**Kick-off memo: brick-setting robot**

Our customers build setting lines for brickworks. They need a floor-mounted palletizing robot arm with its gripper, which takes a whole layer of unfired bricks from the feed table and sets it on a kiln car. We plan 150 sets a year, at a works cost of at most €70,000 each without the controller cabinet.

**Layer:** ten rows of six bricks, rows 120 mm apart. Bricks measure 240 to 255 mm along the row, vary within a layer and weigh up to 3.5 kg. Wet clay dents and sticks, yet the bricks must stay where they are set.

**Performance**
- Payload 500 kg, gripper included.
- Reach from the swivel axis to the tool axis: 2.8 m with the gripper's underside 0.4 m above the floor, and 2.2 m at 1.5 m.
- Stations stand anywhere around the robot: ±180° at 85°/s. The layer turns at 195°/s.
- Layer level within 0.5° wherever it is set; repeatability ±1 mm.

**Room and mass**
- Roof steel at 3.3 m.
- Gripper within 2.1 × 1.6 m in plan.
- At most 3,000 kg complete, for the customers' cranes.

**Duty:** two shifts, clay dust (IP54), 5 to 45 °C. Joints that need grease must take it from outside. Neither arm nor layer may fall when power or air fails.

**Interfaces**
- Floor: eight M20 anchors at (±320, ±270) and (±270, ±320) mm.
- Tool face, also for customers' own grippers: 100 mm centring bore, twelve M12 on a 200 mm circle, 10 mm dowel 80 mm from the centre.
- Supply: 400 V three-phase, 8 kVA, through our cabinet; air at 6 bar.

## Design

**1. What the layer leaves for the gripper**

Sixty bricks of 3.5 kg are 210 kg, so the gripper may weigh 290 kg. The load cases are 500 kg with the arms stretched level, a swivel start at full reach, an emergency stop, and lost air with a layer in the grip.

**2. Level without a tilting motor**

The layer moves in space and turns about a vertical axis, so four driven axes are enough.

- A gantry loses on headroom. With a gripper 0.53 m high at 1.5 m, a mast with 1.1 m of stroke and some 0.4 m of guide tops out at 3.5 m, under steel at 3.3 m.
- A serial arm carries its elbow drive on the elbow. Motor and reducer weigh 116 kg, which costs the shoulder 116 × 9.81 × 1.25 = 1,420 N m. It also needs a motor to hold the layer level.
- I choose parallel links. Both arm drives sit at the shoulder, a crank and rear link move the upper arm, and two rods with a triangle at the elbow keep the tool face level.

**3. Arm lengths, and rods that never reach dead centre**

The arms are 1,250 and 1,400 mm, with offsets of 270 at the shoulder and 250 at the wrist. Opened to 169.5° they span 2,639 mm, which gives 3,159 mm of reach.

The upright rod's pins lie 308 behind and 146 above shoulder and elbow. Pins straight behind would line up with the lower arm when it lies level. As placed, the rod keeps a lever of at least 114 mm. The top rod's pins, 440 ahead and 348 above, do the same for the upper arm.

**4. Taking weight off the two arm motors**

*Upper arm.* The payload alone asks 500 × 9.81 × 1.4 = 6,870 N m, and the drive is rated at 6,000. A cast-iron counterweight on the crank follows the upper arm's angle and brings the need down to an estimated 5,760.

*Lower arm.* It needs about 11,000 N m when level. More counterweight would cost some 8,000 / (9.81 × 0.6) = 1,360 kg and break the mass limit. Three nested springs in a drum press with 45 kN on a lever of 177 mm, or 8,000 N m. The worst remainder, near 50° ahead, is about 4,300.

**5. Four drives against their needs**

| Axis | Need | Rated / peak, N m | Motor speed |
|---|---|---|---|
| Swivel | about 7,000 kg m², estimated; 85°/s in 0.9 s | 4,900 / 12,250 | 2,465 rpm |
| Lower arm | 4,300 N m | 6,000 / 16,500 | 2,883 rpm |
| Upper arm | 5,760 N m | 6,000 / 16,500 | 2,883 rpm |
| Flange | 500 × (1.91² + 1.4²) / 12 = 234 kg m²; 195°/s in 0.6 s | 590 / 1,630 | 2,725 rpm |

All motors may run at 3,000 rpm. The first three are one type, which saves cost and spares. Cycloidal reducers with built-in main bearings carry the driven joints. At an emergency stop the swivel's brake puts 72 × 174 = 12,500 N m on a reducer that bears 24,500.

**6. A full turn with cables through the middle**

The swivel motor stands 315 mm off the axis and drives a hollow reducer through three spur gears. The harness twists inside a 70 mm sleeve between acetal bushes. A fixed stop would take its own width out of the turn, so a dog that swings 30° either way stops the turret against the stop block just past ±180°. At the flange a rotary union carries air and signals.

**7. Castings for the arms, preload for the pivots**

Turret, arms, crank, rear link and triangle are ductile iron, sand-cast. At 150 a year the patterns pay, and one casting holds the hollow box, the bearing bosses and the cable way. A welded box needs many pieces and stress relief before boring. The wrist housing is aluminium, because its weight hangs at the arm's end.

Elbow, wrist, rear link and rods run on taper roller bearings, preloaded by shims picked at assembly, because play would show at the layer. Lip seals keep clay out.

**8. Every half row grips its own three bricks**

Three bricks measure 720 to 765 mm together. One bar closing all rows would stop on the longest row and leave the others loose. Each half row therefore has its own cylinder, which pulls the outer finger, while the two fingers between float on ball carriages. The gaps close from 263 to 236 mm.

Twenty servo axes at about €1,000 each would take €20,000 of the cost target, so I use air. At 4 bar a 40 mm cylinder pulls 420 N. With friction of 0.3 that holds 2 × 0.3 × 420 = 252 N per brick, against a weight of 34 N. A regulator sets the force for softer clay.

**9. A light frame, and a grid that keeps bricks down**

The ten rails are aluminium extrusions. In steel they would add 109 kg to a gripper estimated at 265 kg. A grid on four cylinders, with 100 mm of stroke, holds the bricks down while the sticky fingers lift away.

**10. When power or air fails**

Spring-applied brakes hold all four axes. The clamp valves have two coils and stay as set, and a check valve keeps pressure in the cylinders. A lockable dump valve empties them for work on the gripper.

**Making**
- Base, counterweight, motor flanges: cast iron, sand-cast, then machined on seats, faces and holes.
- Pins that carry bearings: 42CrMo4, turned and ground. Spur gears: 16MnCr5, hobbed and case-hardened.
- Finger brackets: 12,000 a year pay for a gravity die. Both seats are formed without draft, since the die opens along the diagonal between them.
- Fingers and straps: laser-cut. Rails and beams: sawn and drilled in jigs.
- Bought: motors, reducers, bearings, seals, cylinders, valves, ball guides, rotary union.

**Assembly and service**
1. Fit gears and swivel reducer to the turret, set it on the base, and add sleeve and motor.
2. Build the balancer under a press and hang it on its trunnions.
3. Lower crank and lower arm between the cheeks, push both reducers in from outside, then add flanges and motors.
4. Fit upper arm, wrist, triangle and rods; shim each pivot.
5. Draw in the harness and close the covers.
6. Screw the adapter plate to the flange from below, and the finished gripper to the plate from above.
7. Taper pivots and reducers take grease through plugged ports outside; the bearings of the crank's journal and the balancer are sealed for life.
8. For a lift, three eyes go into the turret; the gripper stays off.

**Check against the brief**

| Target | Verdict |
|---|---|
| 500 kg with gripper | Not shown yet: the upper arm has 4% in hand on its rated torque, but on estimated masses and without the motor's loss of rating at 45 °C. Its torque over a cycle must be worked out from weighed parts, and the counterweight enlarged if that is too high; gripper and bricks about 475 kg, to be weighed |
| Reach 2.8 m low, 2.2 m high | Met: 3.13 and 2.50 m |
| ±180°, 85°/s, 195°/s | Met by ratio and motor speed. From about ±133° switches hold the swivel to a speed from which its brake can stop it before the hard stop. From 85°/s the brake needs about 35°, at 12,500 / 7,000 = 1.79 rad/s², and a stop at ±180° in 0.9 s takes 85 × 0.9 / 2 = 38° anyway; whether the brake's delay makes the swivel slow down sooner is to be tested |
| Level within 0.5° | Not shown yet: 0.1 to 0.2° over the stack by estimate, to be worked out from the stiffness of turret, rods and pivots, and tested. With the lower arm right back it would be about 0.6°, so the controller bars setting with that arm more than 35° behind upright. At 35° the upright rod's lever is 308 × cos 35° − 146 × sin 35° = 169 mm instead of 114. Even if the stack's 0.2° stays whole and only the other 0.4° shrinks with the lever, that leaves 0.2 + 0.4 × 114 / 169 = 0.47°, too close for an estimate; if it proves to be over 0.5°, the upright rod and its pivots must be stiffer. The bar costs no place for a layer: behind it the tool axis is at most 270 − 1,250 × sin 35° + 1,400 + 250 = 1,203 mm out, so the gripper would begin at 1,203 − 700 = 503 mm and, low down, meet a turret that reaches 537 mm ahead. Higher up it clears the turret, but the stack's first row would stand 1,203 − 540 = 663 mm out, where the arm motors strike it as the turret turns: they sweep √(360² + 625²) = 721 mm |
| ±1 mm, IP54, two shifts at 5 to 45 °C | To be tested, once fatigue of the castings and life of reducers and bearings are worked out. The swivel's sleeve is open round the harness, so dust can reach the battery board; it needs a boot |
| Bricks of 240 to 255 mm | Met: ten rows at 120 mm, with gaps that close from 263 to 236 mm; marking and release to be tested |
| Roof 3.3 m | Met: 2.91 m at the highest rod boss |
| Gripper 2.1 × 1.6 m | Met: 1.91 × 1.40 m |
| 3,000 kg | Met by estimate: about 2,600 kg, to be weighed |
| Grease from outside | Met for pivots and reducers; life of the gripper's sealed ball guides to be tested |
| Lost power or air | Each arm's brake holds 72 × 203.5 = 14,650 N m against 5,760 at most, and the valves stay as set; leakage from the cylinders to be tested |
| Anchors, tool face, supplies | Met but for the 8 kVA: the motors' ratings add up to 3 × 5.5 + 1.3 = 17.8 kW, so the draw over a cycle must be worked out and tested, and the axes slowed if it is too high |
| €70,000 | Not costed, which must be done before release; air clamps, one motor type for three axes and sand castings serve it |

Trade-offs, all still open:
- Missed so far: a half row grips only when all three bricks are there, and nothing senses them, so the feed must bring full rows. A loose brick can stick to a finger and fall later, so before release each clamp cylinder needs a switch that stops the lift when the clamp closes further than a full row lets it. Still to be worked out are the point where it acts, between the 3 × (263 − 240) = 69 mm of the shortest full row and the 70 + 263 − 255 = 78 mm at which the stop strap can halt the clamp over a missing middle brick, and how twenty switches report through the three slip rings that are free.
- Missed so far: the buffers hold the drives' peak torque but not an arm at full speed, and the arm axes have no overrun switches. Before release both need them, and so does the elbow, where the arms can open or fold too far with each inside its own range. All must act early enough for the brakes to stop the arm ahead of the buffers, at angles still to be worked out, and the arms will be slower near their ends of travel.
- The tool sways about 9 mm, by estimate, at the swivel's peak torque. The swivel's ramp must be worked out so that this dies down to within ±1 mm before a layer is set.

The model still lacks the sleeve's boot and the switches for the clamp cylinders, the arms and the elbow.

design.py (build123d, millimetres) builds the pieces and their assembly, and ends with product, the parts list, where each made piece names the folder of its shop programs. Part 1 of 6:

FILE: design.py
"""Four-axis parallel-link palletizer, 500 kg, with a pneumatic brick-setting gripper.

Each link is drawn about its own pivot with the lower arm upright and the upper arm level: x ahead, z up, y as in the product.
"""
import functools
import math
from contextlib import contextmanager
from typing import NamedTuple

from build123d import *


X, Y, Z = (1, 0, 0), (0, 1, 0), (0, 0, 1)
NX, NY, NZ = (-1, 0, 0), (0, -1, 0), (0, 0, -1)


class Holes(NamedTuple):
    """Like holes: their mouths, the way out, size and full depth; kind is drill, tap or ream; sink is a counterbore's diameter and depth."""
    places: list
    out: tuple
    d: float
    depth: float
    kind: str = "drill"
    pitch: float = 0
    sink: tuple = ()


class Seat(NamedTuple):
    """A machined place on a casting: a round face, and bores (diameter, depth) under it; hollow is what the casting has open there already."""
    at: tuple
    out: tuple
    face: float
    bores: tuple = ()
    hollow: float = 0


class Turned(NamedTuple):
    """A round piece along z: its outside and inside as (diameter, length) from start upward, and the chamfer on its edges."""
    start: float
    outside: tuple
    inside: tuple = ()
    edge: float = 0.5


def facing(at, out):
    """The plane at a point that looks along out."""
    return Plane(origin=at, x_dir=Y if abs(Vector(out).X) > 0.99 else Vector(X) - Vector(out) * Vector(out).X, z_dir=out)


def spots(at, out, points):
    return [tuple(round(v, 4) for v in facing(at, out).from_local_coords(point)) for point in points]


def polar(radius, angle):
    return radius * math.cos(math.radians(angle)), radius * math.sin(math.radians(angle))


def circle(at, out, diameter, count, first=0, group=1, step=0):
    """A bolt circle; with group, that many holes stand together, step degrees apart."""
    return spots(at, out, [polar(diameter / 2, first + 360 * k / count + step * (j - (group - 1) / 2)) for k in range(count) for j in range(group)])


def corners_of(at, out, width, height):
    return spots(at, out, [(u * width / 2, v * height / 2) for u in (-1, 1) for v in (-1, 1)])


def oblong(u0, u1, v0, v1, radius):
    return [(u0, v0, radius), (u1, v0, radius), (u1, v1, radius), (u0, v1, radius)]


# Axes and linkage
SHOULDER_X, SHOULDER_Z = 270, 880
LOWER_ARM, UPPER_ARM = 1250, 1400
WRIST_OUT, WRIST_DROP = 250, 300
TAIL_X, TAIL_Z = -460, 40  # crank pin from the shoulder, tail pin from the elbow
REAR_X, REAR_Z = -308, 146  # upright rod's pins from shoulder and elbow
FRONT_X, FRONT_Z = 440, 348  # top rod's pins from elbow and wrist
LINK_Y, UPRIGHT_Y, TOP_ROD_Y, BALANCER_Y = -93, 406, 174, 152
TRUNNION_X, BALANCER_LEVER = -335, 185
LEAN, RAISE = -7, 7  # lower arm behind upright, upper arm above level
L_RANGE, U_RANGE = (-45, 90), (-120, 15.5)

# Shop practice
DRAFT, STOCK = 1.2, 3
SLOPE = math.tan(math.radians(DRAFT))
SLIP, TIGHT, RING = 0.06, 0.06, 0.02  # off a spigot, on a pressed pin, on a bearing's ring (m6 shaft, N7 housing)
PITCH = {3: 0.5, 4: 0.7, 5: 0.8, 6: 1, 8: 1.25, 10: 1.5, 12: 1.75, 16: 2, 20: 2.5}
CLEAR = {3: 3.4, 4: 4.5, 5: 5.5, 6: 6.6, 8: 9, 10: 11, 12: 13.5, 16: 17.5, 20: 22}
SOCKET_HEAD = {3: (5.5, 2.5), 4: (7, 3), 5: (8.5, 4), 6: (10, 5), 8: (13, 6), 10: (16, 8), 12: (18, 10), 16: (24, 14), 20: (30, 17)}  # ISO 4762: head, key
HEX_NUT = {8: (13, 6.8), 10: (16, 8.4)}  # ISO 4032: flats, height
DRILLED = 20  # smaller bores are left as drilled
SPOT_FACE, WASHER_M20 = 42, (21, 37, 3)  # under an M20 screw; ISO 7089
TOOLING = 6.5  # reamed holes whose fitted screws hold a casting to the machine's table, and locate it when it is turned over
PLUG_D, PLUG_PITCH = 10, 1  # DIN 906; a grease nipple takes the plug's place at each service

TAPER = {30208: (40, 80, 19.75, 18, 16), 33208: (40, 80, 32, 32, 25), 30211: (55, 100, 22.75, 21, 18),
         32013: (65, 100, 23, 23, 17.5), 32015: (75, 115, 25, 25, 19)}  # ISO 355: bore, outside, width in all, cone, cup


class Motor(NamedTuple):
    """A servo motor with its flange on z = 0 and its shaft down."""
    square: float
    pilot: float
    bolts: float
    screw: int
    flange: float
    shaft: float
    reach: float
    key: tuple  # width, height, length, depth in the shaft
    body: float
    length: float
    power: float  # height of the power socket, on -y
    signal: int  # side of the encoder's socket along y


class Reducer(NamedTuple):
    """A two-stage cycloidal reducer with its output face on z = 0."""
    body: float
    flange: float
    spigot: float
    levels: tuple  # the case starts, its flange starts and ends, its spigot ends
    carrier: float
    top: float
    hollow: float
    sun: float
    cranks: float
    case_holes: Holes
    carrier_holes: tuple


BIG_MOTOR = Motor(180, 114.3, 200, 12, 20, 35, 79, (10, 8, 32, 5), 250, 306, 210, -1)
WRIST_MOTOR = Motor(130, 110, 145, 8, 12, 22, 58, (6, 6, 20, 3.5), 150, 195, 120, 1)
SOCKET_STANDS = 22

# Fresh grease enters each reducer by a way in its output face, and drives the old through it and out on the motor's side
S_INLET, ARM_INLET, T_INLET = (170, 60), (128, 60), (76, 75)  # radius, angle
GREASE_BORE = 6
S_WAY, ARM_WAY, T_WAY = (Holes([(*polar(*inlet), 0)], NZ, GREASE_BORE, depth) for inlet, depth in ((S_INLET, 42), (ARM_INLET, 41), (T_INLET, 33)))
S_FACE = 186  # the swivel reducer's output face over the floor
S_BOLTS = Holes(circle((0, 0, 0), Z, 244, 3, 0, 3, 28), NZ, 20, 34, "tap")
S_SLEEVE_TAPS = Holes(circle((0, 0, 0), Z, 110, 4, 45), NZ, 6, 14, "tap")
S_DOWEL = Holes(circle((0, 0, 0), Z, 244, 1, 60), NZ, 10, 16, "ream")
S_REDUCER = Reducer(430, 490, 430, (8, 49, 97, 112), 384, 116, 84, 110, 120, Holes(circle((0, 0, 49), Z, 460, 36, 5), NZ, CLEAR[12], 49), (S_BOLTS, S_SLEEVE_TAPS, S_DOWEL, S_WAY))
ARM_BOLTS = Holes(circle((0, 0, 112), Z, 236, 3, 0, 4, 15), Z, CLEAR[16], 113, sink=(26, 14))
ARM_DOWEL = Holes(circle((0, 0, 0), Z, 236, 1, 180), NZ, 10, 16, "ream")
ARM_REDUCER = Reducer(340, 395, 320, (20, 87, 112, 118), 290, 112, 56, 50, 62, Holes(circle((0, 0, 112), Z, 366, 24, 7.5), Z, CLEAR[12], 26), (ARM_BOLTS, ARM_DOWEL, ARM_WAY))
ARM_PILOT = 120
U_FACE, L_FACE = -185, 214  # y of the shoulder reducers' output faces
T_BOLTS = Holes(circle((0, 0, 0), Z, 152, 3, 0, 4, 20), NZ, 10, 20, "tap")
T_SLEEVE_TAPS = Holes(circle((0, 0, 0), Z, 82, 6), NZ, 4, 10, "tap")
T_REDUCER = Reducer(200, 250, 200, (6, 32, 72, 87), 176, 90, 54, 66, 58, Holes(circle((0, 0, 32), Z, 228, 12, 15), NZ, CLEAR[10], 41), (T_BOLTS, T_SLEEVE_TAPS, T_WAY))
T_FACE = -272  # the wrist reducer's output face under the wrist pivot
S_RATIO, ARM_RATIO, T_RATIO = 52.2, 203.5, 36.75

# Spur stages ahead of the swivel and wrist reducers
BACKLASH = 0.2
S_MODULE, S_PINION_TEETH, S_IDLER_TEETH, S_WHEEL_TEETH = 3, 18, 66, 60
T_MODULE, T_PINION_TEETH, T_WHEEL_TEETH = 2, 32, 73
S_MOTOR_ANGLE, S_MOTOR_Z, S_GEAR_Z, S_GEAR_WIDTH = -102, 560, 327, 22
S_IDLER_AT = polar(S_MODULE * (S_WHEEL_TEETH + S_IDLER_TEETH) / 2, S_MOTOR_ANGLE)
S_MOTOR_OUT = S_MODULE * (S_WHEEL_TEETH + 2 * S_IDLER_TEETH + S_PINION_TEETH) / 2
S_MOTOR_AT = polar(S_MOTOR_OUT, S_MOTOR_ANGLE)
T_MOTOR_Y, T_MOTOR_Z, T_GEAR_Z, T_GEAR_WIDTH = -T_MODULE * (T_PINION_TEETH + T_WHEEL_TEETH) / 2, -50, -158, 18
S_CENTRE_SHAFT = Turned(103, ((100, 13), (108, 23), (150, 14), (108 - SLIP, 42), (100, 13)), ((86, 105),))
T_CENTRE_SHAFT = Turned(70, ((60, 20), (65, 14), (100, 10), (66 - SLIP, 27), (60 + RING, 10)), ((53, 81),))
CENTRE_SEATS = {S_REDUCER.body: (125, 13), T_REDUCER.body: (78, 20)}  # for the centre gear's bearings
ARM_INPUT_GEAR = Turned(-90, ((50, 80),), ((9, 11), (35, 69)))
S_WHEEL_WEB = 10  # the wheel is dished over the centre gear's flange
S_WHEEL = Turned(0, ((S_MODULE * (S_WHEEL_TEETH + 2), S_GEAR_WIDTH),), ((152, S_GEAR_WIDTH - S_WHEEL_WEB), (108, S_WHEEL_WEB)))
S_WHEEL_HOLES = Holes(circle((0, 0, S_GEAR_WIDTH), Z, 130, 6), Z, CLEAR[8], S_WHEEL_WEB + 1)
T_WHEEL = Turned(0, ((T_MODULE * (T_WHEEL_TEETH + 2), T_GEAR_WIDTH),), ((66, T_GEAR_WIDTH),))
T_WHEEL_HOLES = Holes(circle((0, 0, T_GEAR_WIDTH), Z, 85, 6), Z, CLEAR[6], T_GEAR_WIDTH + 1)
S_IDLER = Turned(-2, ((S_MODULE * (S_IDLER_TEETH + 2), 26), (76, 8)), ((52 - RING, 15), (46, 4), (52 - RING, 15)))
S_IDLER_PIN = Turned(-8, ((32, 6), (25 + RING / 2, 34), (25, 47)))  # its head carries the idler, and a screw draws it up against the deck
S_IDLER_SPACER = Turned(0, ((32, 4),), ((25.1, 4),))
S_IDLER_SEAT = S_GEAR_Z + 36
THICK_WASHER = Turned(0, ((35, 5),), ((13, 5),))  # DIN 6340
# each pinion's teeth pass through its seal, which is pressed into the casting first; the seals on the motors' shafts run fast and hot, and are of FKM
S_PINION = Turned(-236, ((S_MODULE * (S_PINION_TEETH + 2), 28), (44, 24), (60, 86), (65, 32), (50 + RING, 56)), ((16, 146), (9, 11), (35, 69)), 1.5)
T_PINION = Turned(-109, ((T_MODULE * (T_PINION_TEETH + 2), 21), (50, 52), (70, 28)), ((16, 40), (9, 11), (22, 50)), 1.5)
S_SLEEVE = Turned(-8, ((130, 8), (80, 224)), ((70, 232),), 1)
S_SLEEVE_HOLES = Holes([(x, y, -8) for x, y, _ in S_SLEEVE_TAPS.places], NZ, CLEAR[6], 9)
SLEEVE_BUSH = Turned(-30, ((S_SLEEVE.inside[0][0] + 0.3, 30), (78, 4)), ((58, 34),), 1.5)  # the harness slides in these as it twists, and they stay tight in the cold
T_SLEEVE = Turned(-5, ((96, 5), (50, 186)), ((44, 191),), 1)
T_SLEEVE_HOLES = Holes([(x, y, -5) for x, y, _ in T_SLEEVE_TAPS.places], NZ, CLEAR[4], 6)
# The rotary union stands on the wrist sleeve's end, so that nothing twists as the flange turns
UNION_ROTOR = Turned(-18, ((64, 26), (30, 92)), ((T_SLEEVE.outside[1][0], 18), (0, 100)), 1)
UNION_STATOR = Turned(9, ((64, 100),), ((30.06, 92), (0, 8)), 2)
UNION_INLETS, UNION_OUTLETS = {"air": (-42, -19, 84), "signal": (-42, 2, 84)}, {"air": (-8, 0, -16), "signal": (10, 0, -8)}

# Shoulder motor flange, on the reducer's axis
MOTOR_FACE, MOTOR_PAD = 190, 186
O_RING_CORD, O_RING_STEP = 3, 2.4
MOTOR_FLANGE = Turned(112, ((395, 23), (300, 23), (264, 3)), ((320, 7), (220, 26), (56, 20), (72, 20), (BIG_MOTOR.pilot, 2.6), (BIG_MOTOR.pilot + 8, O_RING_STEP)))
MOTOR_FLANGE_HOLES = Holes([(x, y, 135) for x, y, _ in ARM_REDUCER.case_holes.places], Z, CLEAR[12], 24)
MOTOR_FLANGE_TAPS = Holes(circle((0, 0, MOTOR_FACE), Z, BIG_MOTOR.bolts, 4, 45), Z, BIG_MOTOR.screw, 24, "tap")
G_EIGHTH, G_PITCH = 9.73, 0.907  # ISO 228 G1/8
MOTOR_FLANGE_PORT = Holes(circle((0, 0, 158), Z, 284, 1, 90), Z, G_EIGHTH, 10, "tap", G_PITCH)  # grease out
MOTOR_FLANGE_WAY = Holes(MOTOR_FLANGE_PORT.places, Z, 6, 41)


def grease_inlet(at, out, inlet, under, rim):
    """A way into the face that a reducer sits on, met so far under it by a plugged drilling from the rim."""
    (radius, angle), face = inlet, facing(at, out)
    mouth = spots(at, out, [(*polar(rim, angle), -under)])
    outward = tuple(face.from_local_coords(polar(1, angle)) - face.origin)
    return [Holes(spots(at, out, [polar(radius, angle)]), out, GREASE_BORE, under), Holes(mouth, outward, GREASE_BORE + 2, rim - radius + 4), Holes(mouth, outward, PLUG_D, 10, "tap", PLUG_PITCH)]


# Tool flange, about its face
TOOL_FLANGE = Turned(0, ((250, 32),), ((100, 28), (T_REDUCER.carrier, 4)), 1)
TOOL_TAPS = Holes(circle((0, 0, 0), Z, 200, 12), NZ, 12, 18, "tap")
TOOL_DOWEL = Holes([(-80, 0, 0)], NZ, 10, 10, "ream")
TOOL_FLANGE_HOLES = Holes(T_BOLTS.places, NZ, CLEAR[10], 29, sink=(18, 13))
TOOL_INLET = grease_inlet((0, 0, TOOL_FLANGE.inside[0][1]), Z, T_INLET, 11, TOOL_FLANGE.outside[0][0] / 2)

# Pivots. A cap lies on its seat at z = 0 with its spigot down
SHIM = 0.5  # picked to set a pair's preload: under the caps of a fork, between the cones of a back-to-back pair
LINK_SPIGOT, FORK_SPIGOT, PIVOT_SPIGOT, ELBOW_SPIGOT = 9.5, 2.5, 9.75, 5.5
ROD_CAGE, HUB_CAGE = 75, 97  # left free for the cage beside a cup's narrow face
LINK_CAP = Turned(-LINK_SPIGOT, ((80 - SLIP, LINK_SPIGOT), (110, 8), (24, 3)), ((ROD_CAGE, 11.5), (0, 9)))
FORK_CAP = Turned(-FORK_SPIGOT, ((80 - SLIP, FORK_SPIGOT), (110, 8), (24, 4)), ((70, 6), (0, 8.5)))  # it abuts the back of a 33208 cup, which asks for a bore of 67 to 73
WRIST_CAP = Turned(-PIVOT_SPIGOT, ((100 - SLIP, PIVOT_SPIGOT), (136, 8), (84, 3)), ((90, 7.5), (0, 13.25)), 1)
ELBOW_CAP = Turned(-ELBOW_SPIGOT, ((115 - 2.5 * SLIP, ELBOW_SPIGOT), (170, 10), (126, 4)), ((105, 8), (0, 11.5)), 1)
ELBOW_RING = Turned(-ELBOW_SPIGOT, ((115 - 2.5 * SLIP, ELBOW_SPIGOT), (170, 10), (126, 4)), ((105, 6.5), (95, 10), (82, 3)), 1)
TRIANGLE_CAP = Turned(-PIVOT_SPIGOT, ((100 - SLIP, PIVOT_SPIGOT), (136, 8), (104, 13)), ((HUB_CAGE, 6), (86, 16.25), (0, 8.5)), 0.4)
LINK_CAP_HOLES = Holes(circle((0, 0, 8), Z, 95, 4, 45), Z, CLEAR[6], 9)
WRIST_CAP_HOLES = Holes(circle((0, 0, 8), Z, 119, 4, 45), Z, CLEAR[6], 9)
ELBOW_CAP_HOLES = Holes(circle((0, 0, 10), Z, 146, 4, 45), Z, CLEAR[8], 11)
LINK_HALF, LINK_EAR = 23, (28, 74)  # the rear link's hub and the ears beside it, from its middle
LINK_BORE, LINK_VENT = 48, 42
LINK_TRACK = LINK_EAR[1] - FORK_SPIGOT - SHIM - TAPER[33208][2] - LINK_HALF  # from the link to each cone
PRONG, EAR = (58, 113), (119, 168)  # the upper arm's prongs and the ears outside them, at elbow and wrist
BOSS_LENGTH, BOSS_D, ROD_BORE, EYE_WIDTH, EYE_GAP = 76, 114, 58, 40, 4
BOSS_REACH = BOSS_LENGTH + EYE_GAP + EYE_WIDTH / 2  # from a rod's middle to the cap face of its boss
# the pin's leading steps pass the link's bore clear, and a stud in its end draws it in until the collar lies on the link
LINK_PIN = Turned(-LINK_HALF - LINK_TRACK - 31, ((40 + RING, 31.5), (45, LINK_TRACK - 0.5), (LINK_BORE + TIGHT / 2, 2 * LINK_HALF), (60, LINK_TRACK), (40 + RING, 31)), edge=1)
LINK_SPACER = Turned(0, ((60, LINK_TRACK),), ((45.1, LINK_TRACK),))
STUB = Turned(-52, ((55 + TIGHT, 52), (80, 22), (55 + RING, 21)), edge=1)
ELBOW_BORES = (78, 80)  # of the near and the far prong
ELBOW_SHAFT = Turned(-162, ((75 + RING, 50), (ELBOW_BORES[0] + TIGHT, 54), (79, 116), (ELBOW_BORES[1] + TIGHT, 55), (90, 24), (75 + RING, 25), (72, 40.5), (65, 78)), edge=1)
ELBOW_SPACER = Turned(0, ((90, 24),), ((75.1, 24),), 1)
ROD_PIN = Turned(0.25, ((50, 5.5), (40, 56.5), (40 - SLIP, 56.75)), edge=1)
PIN_TAP = 28
ROD_CUP_SPACER = Turned(0, ((79.9, 16),), ((70, 16),))
ROD_CONE_SPACER = Turned(0, ((48, 19.5),), ((40.1, 19.5),))
ROD_SEAL_SLEEVE = Turned(0, ((60, 18.25),), ((40.1, 18.25),))
END_PLATE = Turned(0, ((66, 7),), ((CLEAR[12], 7),))  # clamps ring or eye at 50 N m, and so must stand off the pin's end
HUB_CUP_SPACER = Turned(0, ((99.9, 32.75),), ((90, 32.75),))
HUB_CONE_SPACER = Turned(0, ((73, 32.75),), ((65.1, 32.75),))
HUB_PLATE = Turned(0, ((80, 7),))
HUB_PLATE_HOLES = Holes(circle((0, 0, 7), Z, 40, 3), Z, CLEAR[8], 8)
HUB_Y, HUB_BORE = (192, 286), 78
CRANK_JOURNAL = Turned(-15, ((80 + RING, 15), (176, 16), (92, 4), (80 + RING, 40)), edge=1)
CRANK_JOURNAL_HOLES = Holes(circle((0, 0, 16), Z, 150, 8, 22.5), Z, CLEAR[10], 17, sink=(18, 10))


def rod_boss(x, z, rod_y, side):
    """The two ends of a boss that carries a rod's pin; side is where its cap lies from the rod."""
    return [Seat((x, rod_y + side * BOSS_REACH, z), (0, side, 0), BOSS_D + 8, ((80 - RING, ROD_BORE), (ROD_CAGE, BOSS_LENGTH + 0.2))),
            Seat((x, rod_y + side * (BOSS_REACH - BOSS_LENGTH), z), (0, -side, 0), BOSS_D + 8, hollow=66)]


def fork(x, y, z, ear, face, bore):
    return [Seat((x, y + side * ear[1], z), (0, side, 0), face, ((bore, ear[1] - ear[0] + 2),)) for side in (-1, 1)]


def cap_taps(seat, cap_holes):
    screw = next(d for d in CLEAR if CLEAR[d] == cap_holes.d)
    return Holes(spots(seat.at, seat.out, [p[:2] for p in cap_holes.places]), seat.out, screw, 2 * screw + 3, "tap")


def grease_way(x, y, z, angle, radius, bore):
    """A plugged port in the side of a boss, and its way into the bore between seal and bearing."""
    u, w = polar(1, angle)
    mouth = [(x + radius * u, y, z + radius * w)]
    return [Holes(mouth, (u, 0, w), 5, radius - bore / 2 + 1), Holes(mouth, (u, 0, w), PLUG_D, 10, "tap", PLUG_PITCH)]


def rod_vent(ends):
    (x, y, z), out = ends[0][:2]
    return grease_way(x, y - 62.5 * out[1], z, 90, BOSS_D / 2 - 1, ROD_CAGE)


def copied(holes, at, out, d, depth, kind="drill"):
    """The same pattern on the face of the piece that mates."""
    return Holes(spots(at, out, [p[:2] for p in holes.places]), out, d, depth, kind)


# Base
BASE_PLATE, BASE_DRUM, BASE_TOP, BASE_WALL = 40, 496, 180, 24
BASE_QUARTER = [(320, -190, 30), (320, 190, 30), (352, 250, 20), (352, 312, 8), (312, 352, 8), (250, 352, 30), (140, 300, 40), (0, 338, 300)]
ANCHOR_WIDE, ANCHOR_NARROW = 320, 270
BOX_FACE, BOX_FRONT, BOX_HALF, BOX_TOP, BOX_MIDDLE = -520, -390, 122, 320, 165
BOX_BOSS, BOX_RIB = (-430, 116, 72), oblong(-428, -355, 81, 91, 4)  # on the connector box's near side
ANCHORS = Holes([(u * a, v * b, BASE_PLATE) for u in (-1, 1) for v in (-1, 1) for a, b in ((ANCHOR_WIDE, ANCHOR_NARROW), (ANCHOR_NARROW, ANCHOR_WIDE))], Z, 22, BASE_PLATE + 1)
BASE_BOLTS = copied(S_BOLTS, (0, 0, S_FACE), Z, CLEAR[20], 46)
BASE_CEILING = 144
BASE_SCREWS = Holes([(x, y, BASE_CEILING + STOCK) for x, y, _ in S_BOLTS.places], NZ, 20, 0)
BASE_INLET = grease_inlet((0, 0, S_FACE), Z, S_INLET, 24, 244.5)
PANEL_SCREWS = [(u * 107, v) for u in (-1, 1) for v in (-135, 0, 135)]
BOX_INSIDE = BOX_FRONT - 20
SWITCH_Y, SWITCH_Z, SWITCH_LENGTH, SWITCH_THREAD, SWITCH_GAP = 34, 296, 50, 44, 3
BASE_BRIDGE, BASE_EARTH = (-295, 58), (BOX_INSIDE, 55, 225)
# The swivel's stop block, about its middle on the box's roof. The dog's flank lies along its wedge, with 30 kN at the drive's peak
STOP_AT, STOP_THICK, STOP_PAD, STOP_ROOF = (-478, 0, BOX_TOP + 3), 25, (66, 164), (-450, 290)
STOP_BLOCK = [(93, 0, 9), (34, 36, 12), (34, 84, 8), (-34, 84, 8), (-34, -84, 8), (34, -84, 8), (34, -36, 12)]
STOP_SCREWS = Holes(corners_of((0, 0, STOP_THICK), Z, 32, 64), Z, CLEAR[12], STOP_THICK + 1, sink=(20, 13))
STOP_DOWELS = Holes([(0, side * 62, STOP_THICK) for side in (-1, 1)], Z, 16, STOP_THICK + 1, "ream")
STOP_SEAT = Seat(STOP_AT, Z, 184)
BASE_SEATS = [Seat((0, 0, S_FACE), Z, S_REDUCER.carrier + 20, hollow=160), STOP_SEAT, *[Seat(at, NZ, SPOT_FACE) for at in BASE_SCREWS.places],
              *[Seat((u * 285, v * 285, 0), NZ, 190) for u in (-1, 1) for v in (-1, 1)]]
BASE_TOOLING = [Holes(corners_of((0, 0, BASE_PLATE), Z, 200, 520), Z, TOOLING, BASE_PLATE + 1, "ream")]
BASE_COVER_TAPS = Holes(circle((0, 0, 6), Z, BASE_DRUM - BASE_WALL, 6, 30), NZ, 4, 12, "tap")
BRACKET_OUT, BRACKET_SCREWS = 503, [(-50, -20), (-50, 20)]
BRACKET_CORNERS = [Rot(0, 0, angle) * Pos(BRACKET_OUT, 0, 0) for angle in range(45, 360, 90)]
BRACKET_TAPS = Holes([tuple((corner * Pos(u, v, BASE_PLATE)).position) for corner in BRACKET_CORNERS for u, v in BRACKET_SCREWS], Z, 12, 22, "tap")
BASE_HOLES = [ANCHORS, BASE_BOLTS, BASE_COVER_TAPS, BRACKET_TAPS, copied(S_DOWEL, (0, 0, S_FACE), Z, 10, 15, "ream"), Holes(spots((BOX_FACE, 0, BOX_MIDDLE), NX, PANEL_SCREWS), NX, 6, 13, "tap"),
              Holes([(u * 220, 300, BASE_PLATE) for u in (-1, 1)], Z, 20, BASE_PLATE + 1, "ream"), Holes([(300, -220, BASE_PLATE)], Z, 12, BASE_PLATE + 1, "ream"),
              Holes([(BOX_FRONT - 6, side * SWITCH_Y, SWITCH_Z) for side in (-1, 1)], X, 12, 16, "tap", 1), Holes([BASE_EARTH], NX, 5, 9, "tap"),
              copied(STOP_SCREWS, STOP_AT, Z, 12, 20, "tap"), copied(STOP_DOWELS, STOP_AT, Z, 16, 21, "ream"), *BASE_INLET]

# Turret
SKIRT_Z, TABLE_Z, TABLE_D, DECK_Z = S_FACE + S_REDUCER.levels[2], (287, 318), 720, (324, 343)
DECK_RIM = (240, 296)  # radii between which the deck falls to the table
GEAR_ROOM, GEAR_Z, GEAR_WALL = 214, (321, 355), 13  # the flat case of the swivel gears, inside: width, floor and roof
HUB_ROOM, HUB_ROOF, WHEEL_ROOM, PINION_ROOM = 86, 367, 156, 70  # the idler's hub slides in under a ridge
DECK_BOSS_D, DECK_BOSS_Z, SADDLE_Z = 200, 412, 470
PEDESTAL = [(46, 316), (54, 338), (59, 412), (76, 468), (116, 526)]  # radius and height: it rises as a tube, and flares in an arc through the last three
PEDESTAL_FLATS = [(310, 62), (430, 62), (528, 87)]  # height and half width of the four flats on the flare
TABLE_BLOCK, TABLE_BLOCK_ANGLE, TABLE_BLOCK_TOP = oblong(288, 352, -55, 55, 10), 228, 395
TABLE_PAD, TABLE_PAD_TOP = 296, 332  # a raised land at each side of the table
CAM_RADIUS, CAM_HALF = 372, 42  # a band on the table's rim covers a switch from 49 degrees before each hard stop
CHEEK_D, NEAR_CHEEK, FAR_CHEEK, FRONT_WALL_Z = 444, (-315, -240), (228, 360), 685
FAR_WEB = [(62, 436, 12), (190, 474, 60), (452, 770, 10), (62, 880, 10)]
CHEEK_WINDOW = [(96, 508, 26), (160, 508, 40), (282, 632, 20), (180, 662, 120), (96, 722, 18)]
CHEEK_FIN = [(*polar(r, a), k) for r, a, k in ((200, -32, 5), (266, -24, 12), (298, 5, 255), (298, 62, 255), (284, 113, 255), (263, 142, 12), (200, 152, 5), (200, 60, 5))]
FIN_FACE, FIN_CIRCLE = -275, 468
FIN_HOLES = Holes(circle((SHOULDER_X, FIN_FACE, SHOULDER_Z), NY, FIN_CIRCLE, 1, 60, 11, 15), NY, CLEAR[12], 34)
# One wall rises from the table, round at first, and flares into the cheeks: height, reach ahead, radius of its front corners
TUB_ROWS = [(316, 306, 300), (430, 306, 300), (480, 317, 268), (570, 351, 172), (690, 398, 56), (770, 424, 46), (SHOULDER_Z, 430, 46)]
TUB_HALF, TUB_WALL, NEAR_WALL = 308, 26, 46
CHEEK_BACK, REAR_WALL_Z = 62, 455  # behind the cheeks the wall is low, and beside the motor it is left out
POST_Y = ((-48, -13), (317, 352))
NEAR_POST = [(-318, 310, 4), (-90, 310, 4), (-90, 470, 60), (-262, 715, 150), (-266, 890, 8), (-404, 890, 8), (-400, 740, 200), (-318, 490, 200)]
POST_RIB, POST_RIB_X = [(-112, 314, 4), (160, 314, 4), (160, 448, 6), (76, 448, 30), (-18, 655, 4), (-44, 655, 4), (-112, 360, 10)], (-256, -230)  # across the post
KEEL = [(80, 314, 4), (292, 314, 4), (292, 450, 4), (104, 450, 10), (80, 400, 10)]  # it carries the post's foot on from the deck's boss to the front wall
FAR_WALL = [(-305, 436, 20), (90, 436, 8), (90, 825, 8), (-230, 825, 40), (-290, 900, 8), (-395, 900, 8), (-497, 645, 20)]
FAR_WINDOWS = [[(-305, 480, 20), (-305, 660, 20), (-465, 660, 20)], oblong(-250, -110, 500, 760, 40)]
ROD_LUG = [(-125, 795, 10), (26, 795, 10), (14, 1030, 10), (-90, 1030, 10)]
ROD_SHELF = [(-255, 335, 8), (30, 335, 8), (30, 484, 10), (-125, 484, 20)]
# The crane lifts the robot by its turret, with a three-leg sling to one hook: gripper off, swivel at 0, lower arm 20 degrees ahead, upper arm 30 down.
# For that, three of the transport brackets' swivel eyes go into tapped bosses on the near cheek's fin, the far cheek and the rod's shelf
SLING_THREAD, SLING_BOSS, SLING_TOP = 20, 46, 1135
SLING_BOSSES = [(181, -266, 1066, SLING_TOP), (SHOULDER_X, 285, 1090, SLING_TOP), (-178, 376, 800, 830)]  # x, y, root, face
SLING_SEATS = [Seat((x, y, top), Z, SLING_BOSS + 6) for x, y, _, top in SLING_BOSSES]
SLING_TAPS = [Holes([seat.at], Z, SLING_THREAD, depth, "tap") for seat, depth in zip(SLING_SEATS, (35, 35, 46))]
# The arms meet their buffers OVERRUN degrees past their ranges. At 95 kN each these hold 23 to 28 kN m, against the drives' peak of 16.5
BUFFER, SHORT_BUFFER, LARGE_BUFFER, OVERRUN = (50, 20), (70, 35), (100, 70), 0.5
SHORT_BUFFER_HOLES = Holes([(0, side * 20, SHORT_BUFFER[1]) for side in (-1, 1)], Z, CLEAR[8], SHORT_BUFFER[1], sink=(15, SHORT_BUFFER[1] - 6))
BUFFER_POCKET, BUFFER_ROOM = (78, 23), 124  # a short buffer's pocket, across and deep, and a large one's room; squeezed, a buffer swells
U_STOP_ANGLE, U_STOP = -22, (247, -199)  # the buffer's face; its radius and y
U_STOP_FRAME = Pos(SHOULDER_X, 0, SHOULDER_Z) * Rot(0, -U_STOP_ANGLE, 0) * Pos(0, 0, -SHORT_BUFFER[1])
HORN, HORN_Y = [(211, BUFFER_POCKET[1], 4), (295, BUFFER_POCKET[1], 6), (292, -22, 60), (166, -208, 6), (150, -130, 10), (204, -40, 100)], (-256, -162)
L_STOP_FACE, L_STOP_LEVER, L_STOP_SPAN = 152, 140, (94, 208)
L_STOPS = [(SHOULDER_X + L_STOP_LEVER, side * 68, SHOULDER_Z - L_STOP_FACE - SHORT_BUFFER[1] - polar(L_STOP_LEVER, OVERRUN)[1]) for side in (-1, 1)]
SHORT_BUFFER_SEATS = [*[Pos(*at) for at in L_STOPS], U_STOP_FRAME * Pos(*U_STOP)]
BROW, BROW_HALF = [(352, 590, 6), (457, 688, 16), (457, 714, 6), (364, 714, 6), (364, 660, 20)], 117
L_STOP_RIB, TUB_RIM = [(216, 314, 4), (284, 314, 4), (284, 445, 4), (380, 680, 4), (335, 680, 10), (216, 430, 60)], [(340, 600, 4), (372, 640, 4), (380, 684, 4), (342, 684, 6), (328, 640, 20)]
HEEL_ANGLE, HEEL_STOP = 210, (240, 195)  # the face of the lower arm's heel; radius and y of its buffer
HEEL_FRAME = Pos(SHOULDER_X, 0, SHOULDER_Z) * Rot(0, L_RANGE[0] - OVERRUN - HEEL_ANGLE, 0) * Pos(0, 0, LARGE_BUFFER[1])
CRANK_SOLE, CRANK_STOP = -62, (-255, -165)  # the crank's underside; x and y of the buffer under it
CRANK_STOP_FRAME = Pos(SHOULDER_X, 0, SHOULDER_Z) * Rot(0, -U_RANGE[1] - OVERRUN, 0) * Pos(0, 0, CRANK_SOLE - LARGE_BUFFER[1])
CRANK_STOP_SHELF = [(-308, -112, 48), (-308, -206, 30), (-262, -228, 12), (-250, -280, 6), (-196, -280, 6), (-196, -190, 20), (-202, -112, 48)]
CRANK_STOP_POST = [(88, 314, 4), (232, 314, 4), (176, 460, 8), (122, 460, 6), (122, 660, 4), (24, 640, 4), (88, 470, 100)]
SADDLES = [(112, -52, 90), (154, -170, 0), (120, 170, 0)]  # x, y, and the way the upright faces
DOG_AT, DOG_BACK, DOG_SWING = (335, 0, TABLE_Z[1] + 10), 26, 30  # it gives way to the stop block until its back meets the turret, 1.5 degrees past each half turn
PLUG_PAD = 24
TURRET_PORTS = Holes([(-140, 110, DECK_Z[1]), (-108, -150, GEAR_Z[1] + GEAR_WALL)], Z, G_EIGHTH, 22, "tap", G_PITCH)  # grease out of the reducer's room and the gear case
TURRET_ROD = rod_boss(SHOULDER_X + REAR_X, SHOULDER_Z + REAR_Z, UPRIGHT_Y, 1)
TRUNNION_SEATS = [Seat((TRUNNION_X, y, SHOULDER_Z), out, 150, ((60, 37),)) for y, out in ((POST_Y[0][0], NY), (POST_Y[1][1], Y))]
TRUNNION = Turned(-61, ((35 - RING, 24.5), (40, 1.5), (60 - SLIP, 35), (130, 10)))
TRUNNION_LOCKS = Holes([(TRUNNION_X, sum(post) / 2, SHOULDER_Z + 70) for post in POST_Y], Z, 12, 44, "tap")
TRUNNION_HOLES = Holes(circle((0, 0, 10), Z, 104, 4, 45), Z, CLEAR[8], 11)
U_SEAT, L_SEAT = U_FACE - ARM_REDUCER.levels[1], L_FACE + ARM_REDUCER.levels[1]
S_MOTOR_TAPS = Holes(circle((*S_MOTOR_AT, S_MOTOR_Z), Z, BIG_MOTOR.bolts, 4, 45 + S_MOTOR_ANGLE), Z, 12, 24, "tap")
TURRET_SEATS = [Seat((0, 0, SKIRT_Z), NZ, S_REDUCER.flange + 12, ((S_REDUCER.spigot, 20),)), Seat((0, 0, DECK_BOSS_Z), Z, 166, ((125 - RING, 32), (118, 47))),
                *[Seat(at, Z, 36) for at in S_MOTOR_TAPS.places], Seat((*S_MOTOR_AT, S_MOTOR_Z), Z, 166, ((BIG_MOTOR.pilot + 8, O_RING_STEP), (BIG_MOTOR.pilot, 6), (90, 68), (85, 80), (72, 90))),
                Seat((SHOULDER_X, NEAR_CHEEK[0], SHOULDER_Z), NY, CHEEK_D + 8, ((408, U_SEAT - NEAR_CHEEK[0]), (ARM_REDUCER.body + 0.6, 77))),  # this reducer is centred by the crank
                Seat((SHOULDER_X, FAR_CHEEK[1], SHOULDER_Z), Y, CHEEK_D + 8, ((408, FAR_CHEEK[1] - L_SEAT), (ARM_REDUCER.body, 93))), TURRET_ROD[0], *TRUNNION_SEATS]
SHORT_BUFFER_TAPS = [Holes([tuple((seat * Pos(x, y)).position) for x, y, _ in SHORT_BUFFER_HOLES.places], tuple(seat.z_axis.direction), 8, 17, "tap") for seat in SHORT_BUFFER_SEATS]
LARGE_BUFFER_TAPS = [Holes([tuple((frame * Pos(*at)).position)], tuple(side * frame.z_axis.direction), 12, 28, "tap")
                     for frame, at, side in ((HEEL_FRAME, HEEL_STOP, -1), (CRANK_STOP_FRAME, CRANK_STOP, 1))]
SADDLE_SCREWS = [(0, -12), (0, 12)]
SADDLE_TAPS = Holes([(x + polar(v, a + 90)[0], y + polar(v, a + 90)[1], SADDLE_Z) for x, y, a in SADDLES for _, v in SADDLE_SCREWS], Z, 6, 14, "tap")
TURRET_TOOLING = [Holes([(*polar(340, a), TABLE_Z[1]) for a in (155, 175, 195, 212)] + [(*polar(340, 280), TABLE_PAD_TOP)], Z, TOOLING, 47, "ream")]
TURRET_HOLES = [copied(S_REDUCER.case_holes, (0, 0, SKIRT_Z), NZ, 12, 26, "tap"),
                copied(ARM_REDUCER.case_holes, (SHOULDER_X, U_SEAT, SHOULDER_Z), NY, 12, 36, "tap"), copied(ARM_REDUCER.case_holes, (SHOULDER_X, L_SEAT, SHOULDER_Z), Y, 12, 36, "tap"),
                S_MOTOR_TAPS, Holes([(*S_IDLER_AT, DECK_BOSS_Z)], Z, 25, 54, "ream"),
                cap_taps(TURRET_ROD[0], LINK_CAP_HOLES), *[cap_taps(seat, TRUNNION_HOLES) for seat in TRUNNION_SEATS],
                *LARGE_BUFFER_TAPS, *SHORT_BUFFER_TAPS, TRUNNION_LOCKS, *rod_vent(TURRET_ROD),
                Holes([(*DOG_AT[:2], SKIRT_Z)], NZ, 25, 47, "ream"), SADDLE_TAPS, FIN_HOLES, TURRET_PORTS, *SLING_TAPS]

# Lower arm: height over the shoulder, rear, front, near side, far side, corner radius
LOWER_ROWS = [(40, -112, 160, -148, 194, 26), (120, -72, 146, -148, 194, 26), (220, -42, 137, -148, 184, 26), (330, -37, 137, -148, 160, 26), (410, -37, 137, -145, 145, 26),
              (520, -37, 137, -134, 134, 26), (870, -37, 137, -134, 134, 26), (1020, -37, 136, -148, 148, 26), (1120, -38, 116, -159, 159, 26), (1250, -66, 74, -162, 162, 26)]
LOWER_WALL = 17
FOOT_GAP = (-117, 175)
BALANCER_LUG = [(-232, -62, 44), (0, -120, 20), (0, 130, 20), (-80, 130, 20), (-232, 28, 44)]
INNER_LUG = [(-230, -82, 42), (-50, -20, 40), (10, 104, 8), (-66, 104, 8), (-230, 32, 42)]
INNER_LUG_Y, LUG_FACE = (102, 129), 200
KEEPER_SCREWS = [polar(28, 140), polar(28, 220)]
HEEL = [(160, -60, 6), (252, -56, 20), (256, 0, 6), (160, 0, 6)]
LOWER_PAD = [(x, z, 4) for x, z in ((-24, 268), (8, 236), (92, 236), (124, 268), (124, 312), (92, 344), (8, 344), (-24, 312))]
FOOT_FACE, FOOT_BOSS = -152, (210, -90)  # the near leg's outside; diameter and inner end of its bearing's boss
ELBOW_LUG, ELBOW_LUG_Y = oblong(-18, 75, LOWER_ARM + 30, LOWER_ARM + 142, 6), -160
DAMPER_X, DAMPER_Y = -41, -88  # a buffer on the drafted face of a pad meets the upper arm's tail when the arms open too far
DAMPER_PAD, DAMPER = oblong(DAMPER_X, 0, 900, 1036, 6), ((DAMPER_X - DAMPER_Y * SLOPE, DAMPER_Y, 975), (*polar(1, 180 + DRAFT), 0))
ZERO_PLATE, ZERO_SCREWS = (50, 34), [(-15, 0), (15, 0)]  # each covers the face on which its axis is zeroed
LOWER_ZEROS = [((12, ELBOW_LUG_Y, LOWER_ARM + 118), NY), ((50, -151, 300), NY)]
TURRET_ZEROS = [((SHOULDER_X, y, SHOULDER_Z + CHEEK_D / 2 + 5), Z) for y in (-295, 336)]
TURRET_HOLES += [Holes(spots(*place, ZERO_SCREWS), Z, 5, 9, "tap") for place in TURRET_ZEROS]
FORK_MOUTH = [(-85, 730, 20), (85, 730, 20), (112, 830, 100), (EAR[0], 1000, 100), (EAR[0], 1440, 5), (-EAR[0], 1440, 5), (-EAR[0], 1000, 100), (-112, 830, 100)]
FORK_BACK, FORK_BACK_RADIUS = 1040, 100
FORK_ROOT, FORK_THROAT = 1020, oblong(-15, 90, -EAR[0], EAR[0], 20)  # from their root up the ears are solid
# The mouth's floor closes the arm's box, and the harness passes behind it. Its thick lip ties the ears against their taper bearings' thrust
FLOOR_FACE, FLOOR_BACK = [(144, 700, 2), (40, 1180, 2)], [(120, 700, 2), (98, 826, 200), (6, 1180, 2)]
FLOOR_LIP, FLOOR_LIP_RADIUS = 1125, 50
LOWER_WINDOWS = (440, 800)
COVER_SIZE, COVER_SCREWS, COVER_OPENING = (152, 132), (124, 104), (100, 84)
LOWER_COVER = ((-42, 0, 625), NX)
LOWER_BRIDGES, BRIDGE_D, BRIDGE_SPAN = [(28, 380), (10, 850)], 16, 44  # rungs that the harness is tied to
ELBOW_SEATS = fork(0, 0, LOWER_ARM, EAR, 184, 115 - RING)
LOWER_VENTS = [holes for y, angle in ((-138, 180), (138, 180), (138, 0)) for holes in grease_way(0, y, LOWER_ARM, angle, 85.5, 115)]
LOWER_WAY = copied(ARM_WAY, (0, L_FACE, 0), Y, GREASE_BORE, L_FACE - FOOT_GAP[1])
LOWER_INLET = Holes([(x, FOOT_GAP[1], z) for x, _, z in LOWER_WAY.places], NY, PLUG_D, 10, "tap", PLUG_PITCH)
EARTH_BOSS, LOWER_EARTH = 24, Holes([(112, 25, 625)], NX, 5, 9, "tap")  # each arm casting is bonded under its cover
LOWER_SEATS = [Seat((0, L_FACE, 0), Y, 300, ((ARM_PILOT, 7),)), Seat((0, FOOT_FACE, 0), NY, 0, ((182, 12), (140 + 2 * RING, 54), (128, 63))), Seat((-BALANCER_LEVER, LUG_FACE, 0), Y, 0, ((40, 99),)), *ELBOW_SEATS]
LOWER_TOOLING = [Holes([(85, side * 134, 625), (-120, y, -115), (120, y, -115)], (0, side, 0), TOOLING, 40, "ream") for side, y in ((-1, FOOT_FACE), (1, LUG_FACE - 2))]
LOWER_HOLES = [copied(ARM_BOLTS, (0, L_FACE, 0), Y, 16, 26, "tap"), copied(ARM_DOWEL, (0, L_FACE, 0), Y, 10, 15, "ream"), *[cap_taps(seat, ELBOW_CAP_HOLES) for seat in ELBOW_SEATS],
               Holes(corners_of(*LOWER_COVER, *COVER_SCREWS), NX, 6, 13, "tap"), Holes(spots((-BALANCER_LEVER, INNER_LUG_Y[0], 0), NY, KEEPER_SCREWS), NY, 6, 15, "tap"), *LOWER_VENTS,
               LOWER_WAY, LOWER_INLET, LOWER_EARTH, Holes([DAMPER[0]], DAMPER[1], 10, 32, "tap"), *[Holes(spots(*place, ZERO_SCREWS), NY, 5, 9, "tap") for place in LOWER_ZEROS]]

# Crank and counterweight, about the shoulder
CRANK_HUB_D, CRANK_HUB_Y, CRANK_PLATE_Y, WEIGHT_FACE = 410, (-235, -160), (-200, -162), -205
CRANK_PLATE = [(-520, 403, 35), (-850, 403, 40), (-962, 130, 700), (-950, -170, 40), (-640, -258, 35), (-548, -223, 25), (-540, -150, 40), (-470, -50, 40), (-405, 60, 20), (-520, 272, 60)]
CRANK_ARM = [(-150, -58, 10), (-150, 18, 10), (-548, 150, 84), (-548, -52, 84)]
CRANK_NECK = [(-330, oblong(-200, -164, -54, 72, 8)), (-205, oblong(-233, -162, -60, 84, 8)), (-150, oblong(-233, -162, -110, 128, 8))]  # its sections from the arm into the hub
CRANK_POCKET, CRANK_POCKET_Y = [(-385, -22, 12), (-215, -22, 12), (-385, 62, 14)], -162
CRANK_BRIDGE, BRIDGE_CORE = [(-440, -51, 4), (-264, -56, 10), (-264, 52, 10), (-440, 60, 4)], (-316, -6, 44)

CRANK_THROAT, CRANK_FILLET = [(-388, -100, 20), (-388, 2, 24), (-250, 86, 20), (-250, 220, 20), (-600, 220, 20), (-600, -100, 20)], 6  # the rear link swings in it
CRANK_EAR = [(-262, -58, 12), (-262, 54, 12), (-522, 136, 60), (-522, -50, 60)]
CRANK_LUG, CRANK_LUG_Y, CRANK_LUG_ANGLE = [(185, 0, 8), (284, 0, 8), (280, 38, 10), (160, 104, 8)], (-226, -172), U_STOP_ANGLE - U_RANGE[0] + OVERRUN
CRANK_PIN_SEATS = fork(TAIL_X, LINK_Y, TAIL_Z, LINK_EAR, 124, 80 - RING)
CRANK_VENTS = grease_way(TAIL_X, LINK_Y - LINK_VENT, TAIL_Z, 72, 76, 80) + grease_way(TAIL_X, LINK_Y + LINK_VENT, TAIL_Z, 270, 92.5, 80)
CRANK_INLET = grease_inlet((0, U_FACE, 0), NY, ARM_INLET, 11, CRANK_HUB_D / 2)
WEIGHT_WALL, WEIGHT_PITCH, WEIGHT_COVE = 42, 86, 6  # the weight is cored from behind, between level ribs as thick as its wall
WEIGHT_POCKETS = [334 - k * WEIGHT_PITCH for k in range(7)]
WEIGHT_BOLTS, WEIGHT_PAD = [(x, WEIGHT_POCKETS[k] - WEIGHT_PITCH / 2) for x, k in ((-630, 0), (-800, 0), (-690, 5), (-840, 5))], 100
WEIGHT_DOWELS = [(x + 32, WEIGHT_FACE, z) for x, z in WEIGHT_BOLTS[::3]]
WEIGHT_SCREWS = Holes([(x, CRANK_PLATE_Y[1] - STOCK, z) for x, z in WEIGHT_BOLTS], Y, CLEAR[20], 41)
CRANK_SEATS = [Seat((0, U_FACE, 0), NY, 306, ((ARM_PILOT, 7), (80, 30))), Seat((0, CRANK_HUB_Y[1], 0), Y, 190, hollow=74), *CRANK_PIN_SEATS,
               *[Seat((x, WEIGHT_FACE, z), NY, WEIGHT_PAD + 10) for x, z in WEIGHT_BOLTS], *[Seat(at, Y, SPOT_FACE) for at in WEIGHT_SCREWS.places]]
CRANK_TOOLING = [Holes([(-900, CRANK_PLATE_Y[0], 100), (-570, CRANK_PLATE_Y[0], 350), (-620, CRANK_PLATE_Y[0], -200)], NY, TOOLING, 40, "ream")]
CRANK_HOLES = [copied(ARM_BOLTS, (0, U_FACE, 0), NY, 16, 29, "tap"), copied(ARM_DOWEL, (0, U_FACE, 0), NY, 10, 15, "ream"), *[cap_taps(seat, LINK_CAP_HOLES) for seat in CRANK_PIN_SEATS],
               copied(CRANK_JOURNAL_HOLES, (0, CRANK_HUB_Y[1], 0), Y, 10, 29, "tap"), *CRANK_VENTS, *CRANK_INLET, WEIGHT_SCREWS, Holes(WEIGHT_DOWELS, NY, 16, 21, "ream")]
WEIGHT_TIP, WEIGHT_EDGE, WEIGHT_MIDDLE = -600, 32, (-720, -300, 100)
WEIGHT_SWEEP = [(968, -170), (850, -430), (668, WEIGHT_TIP)]  # radius from the shoulder axis, y
WEIGHT_FACETS = [((-520, -205, 403), (-800, -205, 403), (-520, -600, 395)), ((-520, -205, 403), (-520, -205, 0), (-528, -600, 0)), ((-950, -205, -170), (-640, -205, -268), (-640, -600, -260)),
                 ((0, WEIGHT_TIP, 0), (1, WEIGHT_TIP, 0), (0, WEIGHT_TIP, 1)), ((-520, -497, 398), (-800, -497, 398), (-520, WEIGHT_TIP, 185)),
                 ((-650, WEIGHT_TIP, 185), (-915, -350, 0), (-614, WEIGHT_TIP, 55)), ((-850, -205, 403), (-690, -497, 403), (-940, -205, 190))]
WEIGHT_NOTCH = [(-480, 255, 20), (-608, 52, 70), (-608, -222, 20), (-700, -322, 20), (-440, -322, 20)]
WEIGHT_BACK = WEIGHT_FACE - 3  # as cast, between the milled pads
WEIGHT_SEATS = [Seat((x, WEIGHT_FACE, z), Y, WEIGHT_PAD + 10) for x, z in WEIGHT_BOLTS]
WEIGHT_HOLES = [Holes([(x, WEIGHT_FACE, z) for x, z in WEIGHT_BOLTS], Y, 20, 42, "tap"), Holes(WEIGHT_DOWELS, Y, 16, 21, "ream"), Holes(corners_of((-635, -325, 402), Z, 150, 140), Z, 12, 22, "tap")]

# Rear link, about its lower pin
REAR_LINK = [(0, -92, 56), (66, -5, 56), (0, 160, 200), (-110, 330, 200), (-110, 850, 100), (-50, 930, 70), (-50, 1025, 70), (0, 1090, 100), (66, 1255, 56), (0, 1342, 56), (-260, 985, 280), (-260, 265, 280)]
LINK_EYE, LINK_PAD = (-110, 950, 56), (-235, 625, 32)
LINK_SEATS = [*[Seat((0, LINK_Y - LINK_HALF, z), NY, 96, ((LINK_BORE, 2 * LINK_HALF + 0.2),)) for z in (0, LOWER_ARM)], *[Seat((0, LINK_Y + LINK_HALF, z), Y, 96, hollow=LINK_BORE - 2 * STOCK) for z in (0, LOWER_ARM)]]
LINK_TOOLING = [Holes([(x, LINK_Y - LINK_HALF, z) for x, z in (LINK_PAD[:2], (-70, 130), (-70, 1120))], NY, TOOLING, 2 * LINK_HALF + 1, "ream")]

# Upper arm: distance from the elbow, underside, top, near side, far side, corner radius
ARM_JOINT, ARM_FLANGE = 270, 22
CASING_ROWS = [(-460, -12, 96, -159, -27, 16), (-400, -2, 123, -159, -25, 16), (-330, 8, 151, -159, 15, 18), (-250, 18, 179, -151, 70, 20), (-170, 27, 197, -125, 96, 20),
               (-100, 16, 201, -103, 100, 20), (-30, 0, 201, -100, 100, 20), (200, -2, 201, -98, 98, 20), (ARM_JOINT + STOCK, -7, 201, -92, 92, 14)]
FOREARM_ROWS = [(ARM_JOINT + 8, 24, 169, -87, 87, 20), (440, 24, 167, -86, 86, 20), (560, 21, 156, -84, 84, 20), (725, 3, 137, -79, 79, 20), (800, -26, 129, -77, 77, 20), (1020, -28, 104, -72, 72, 20),
                (1125, -37, 94, -72, 72, 20), (1220, -50, 84, -90, 90, 20), (1330, -60, 71, -108, 108, 20), (UPPER_ARM, -60, 62, -108, 108, 20)]
CASING_WALL, FOREARM_WALL, CASING_PARTING = 16, 13, -50
TAIL_SLOT = [(-560, -60, 5), (-338, -60, 5), (-376, 170, 5), (-560, 170, 5)]
CASING_COVER, FOREARM_COVER = ((168, -104, 100), NY), ((870, 0, -31), NZ)
CASING_BRIDGE, FOREARM_BRIDGE = (204, 76), (1090, 4)
CASING_EARTH, FOREARM_EARTH = Holes([(140, 75, 120)], NY, 5, 9, "tap"), Holes([(870, 22, 100)], NZ, 5, 9, "tap")
ARM_SCREWS = [(ARM_JOINT, y, z) for z in (9, 184) for y in (-70, -45, -20, 20, 45, 70)]
ARM_DOWELS = [(ARM_JOINT, 0, z) for z in (9, 184)]
FLANGE_LEDGES = (21, 172)  # below and above these the back of the forearm's flange is milled for the screws' heads
TAIL_SEATS = fork(TAIL_X, LINK_Y, TAIL_Z, LINK_EAR, 130, 80 - RING)
CASING_SEATS = [*[fork(0, 0, 0, PRONG, 164, bore)[k] for k, bore in enumerate(ELBOW_BORES)], *TAIL_SEATS]
CASING_VENTS = [holes for side in (-1, 1) for holes in grease_way(TAIL_X, LINK_Y + side * LINK_VENT, TAIL_Z, 180, 61 + side, 80)]
CASING_JOINT, FOREARM_JOINT = (Seat((ARM_JOINT, 0, 97), out, 290, hollow=110) for out in (X, NX))
FOREARM_SEATS = fork(UPPER_ARM, 0, 0, PRONG, 140, 55)
CASING_TOOLING = [Holes([(x, side * 100, z) for x, z in ((-25, 150), (60, 150))], (0, side, 0), TOOLING, 22, "ream") for side in (-1, 1)]
FOREARM_TOOLING = [Holes([(440, side * 86, 95), (800, side * 77, 20), (1080, side * 72, 60)], (0, side, 0), TOOLING, 20, "ream") for side in (-1, 1)]
CASING_HOLES = [Holes(ARM_SCREWS, X, 12, 22, "tap"), Holes(ARM_DOWELS, X, 10, 15, "ream"), *[cap_taps(seat, LINK_CAP_HOLES) for seat in TAIL_SEATS],
                Holes(corners_of(*CASING_COVER, *COVER_SCREWS), NY, 6, 13, "tap"), Holes(corners_of((0, 0, 201), Z, 220, 120), Z, 8, 20, "tap"), *CASING_VENTS, CASING_EARTH]
FOREARM_PADS, FOREARM_UNDER_PAD = [(565, 160), (1068, 104)], (404, 17)
FOREARM_HOLES = [Holes(ARM_SCREWS, NX, CLEAR[12], ARM_FLANGE + 1), Holes(ARM_DOWELS, NX, 10, ARM_FLANGE + 1, "ream"), Holes(corners_of(*FOREARM_COVER, *COVER_SCREWS), NZ, 6, 13, "tap"),
                 Holes([(x, side * 48, z - 1) for x, z in FOREARM_PADS for side in (-1, 1)], Z, 8, 22, "tap"), FOREARM_EARTH]

# Levelling triangle, about the elbow
TRIANGLE = [(0, -78, 60), (530, 352, 48), (428, 402, 48), (-372, 178, 48), (-352, 110, 48)]
TRIANGLE_PLAN = [(560, 215, 2), (560, 260, 2), (-128, 260, 40), (-205, 366, 70), (-400, 366, 2), (-400, 321, 2), (-228, 321, 30), (-151, 215, 80)]
TRIANGLE_POCKET = [(70, 60, 14), (385, 348, 8), (-100, 215, 14), (-100, 90, 14)]
TRIANGLE_PAD = [(230 + u, 235 + v, 4) for u, v in (polar(24, angle) for angle in range(0, 360, 90))]
TRIANGLE_HUB = [Seat((0, HUB_Y[1], 0), Y, 146, ((100 - RING, HUB_BORE), (HUB_CAGE, 84))), Seat((0, HUB_Y[0], 0), NY, 146, ((95, 16),))]
TRIANGLE_REAR, TRIANGLE_FRONT = rod_boss(REAR_X, REAR_Z, UPRIGHT_Y, -1), rod_boss(FRONT_X, FRONT_Z, TOP_ROD_Y, 1)
TRIANGLE_SEATS = [*TRIANGLE_HUB, *TRIANGLE_REAR, *TRIANGLE_FRONT]
TRIANGLE_TOOLING = [Holes([(230, 260, 235), (-60, 260, 170), (70, 260, 110)], Y, TOOLING, 49, "ream")]
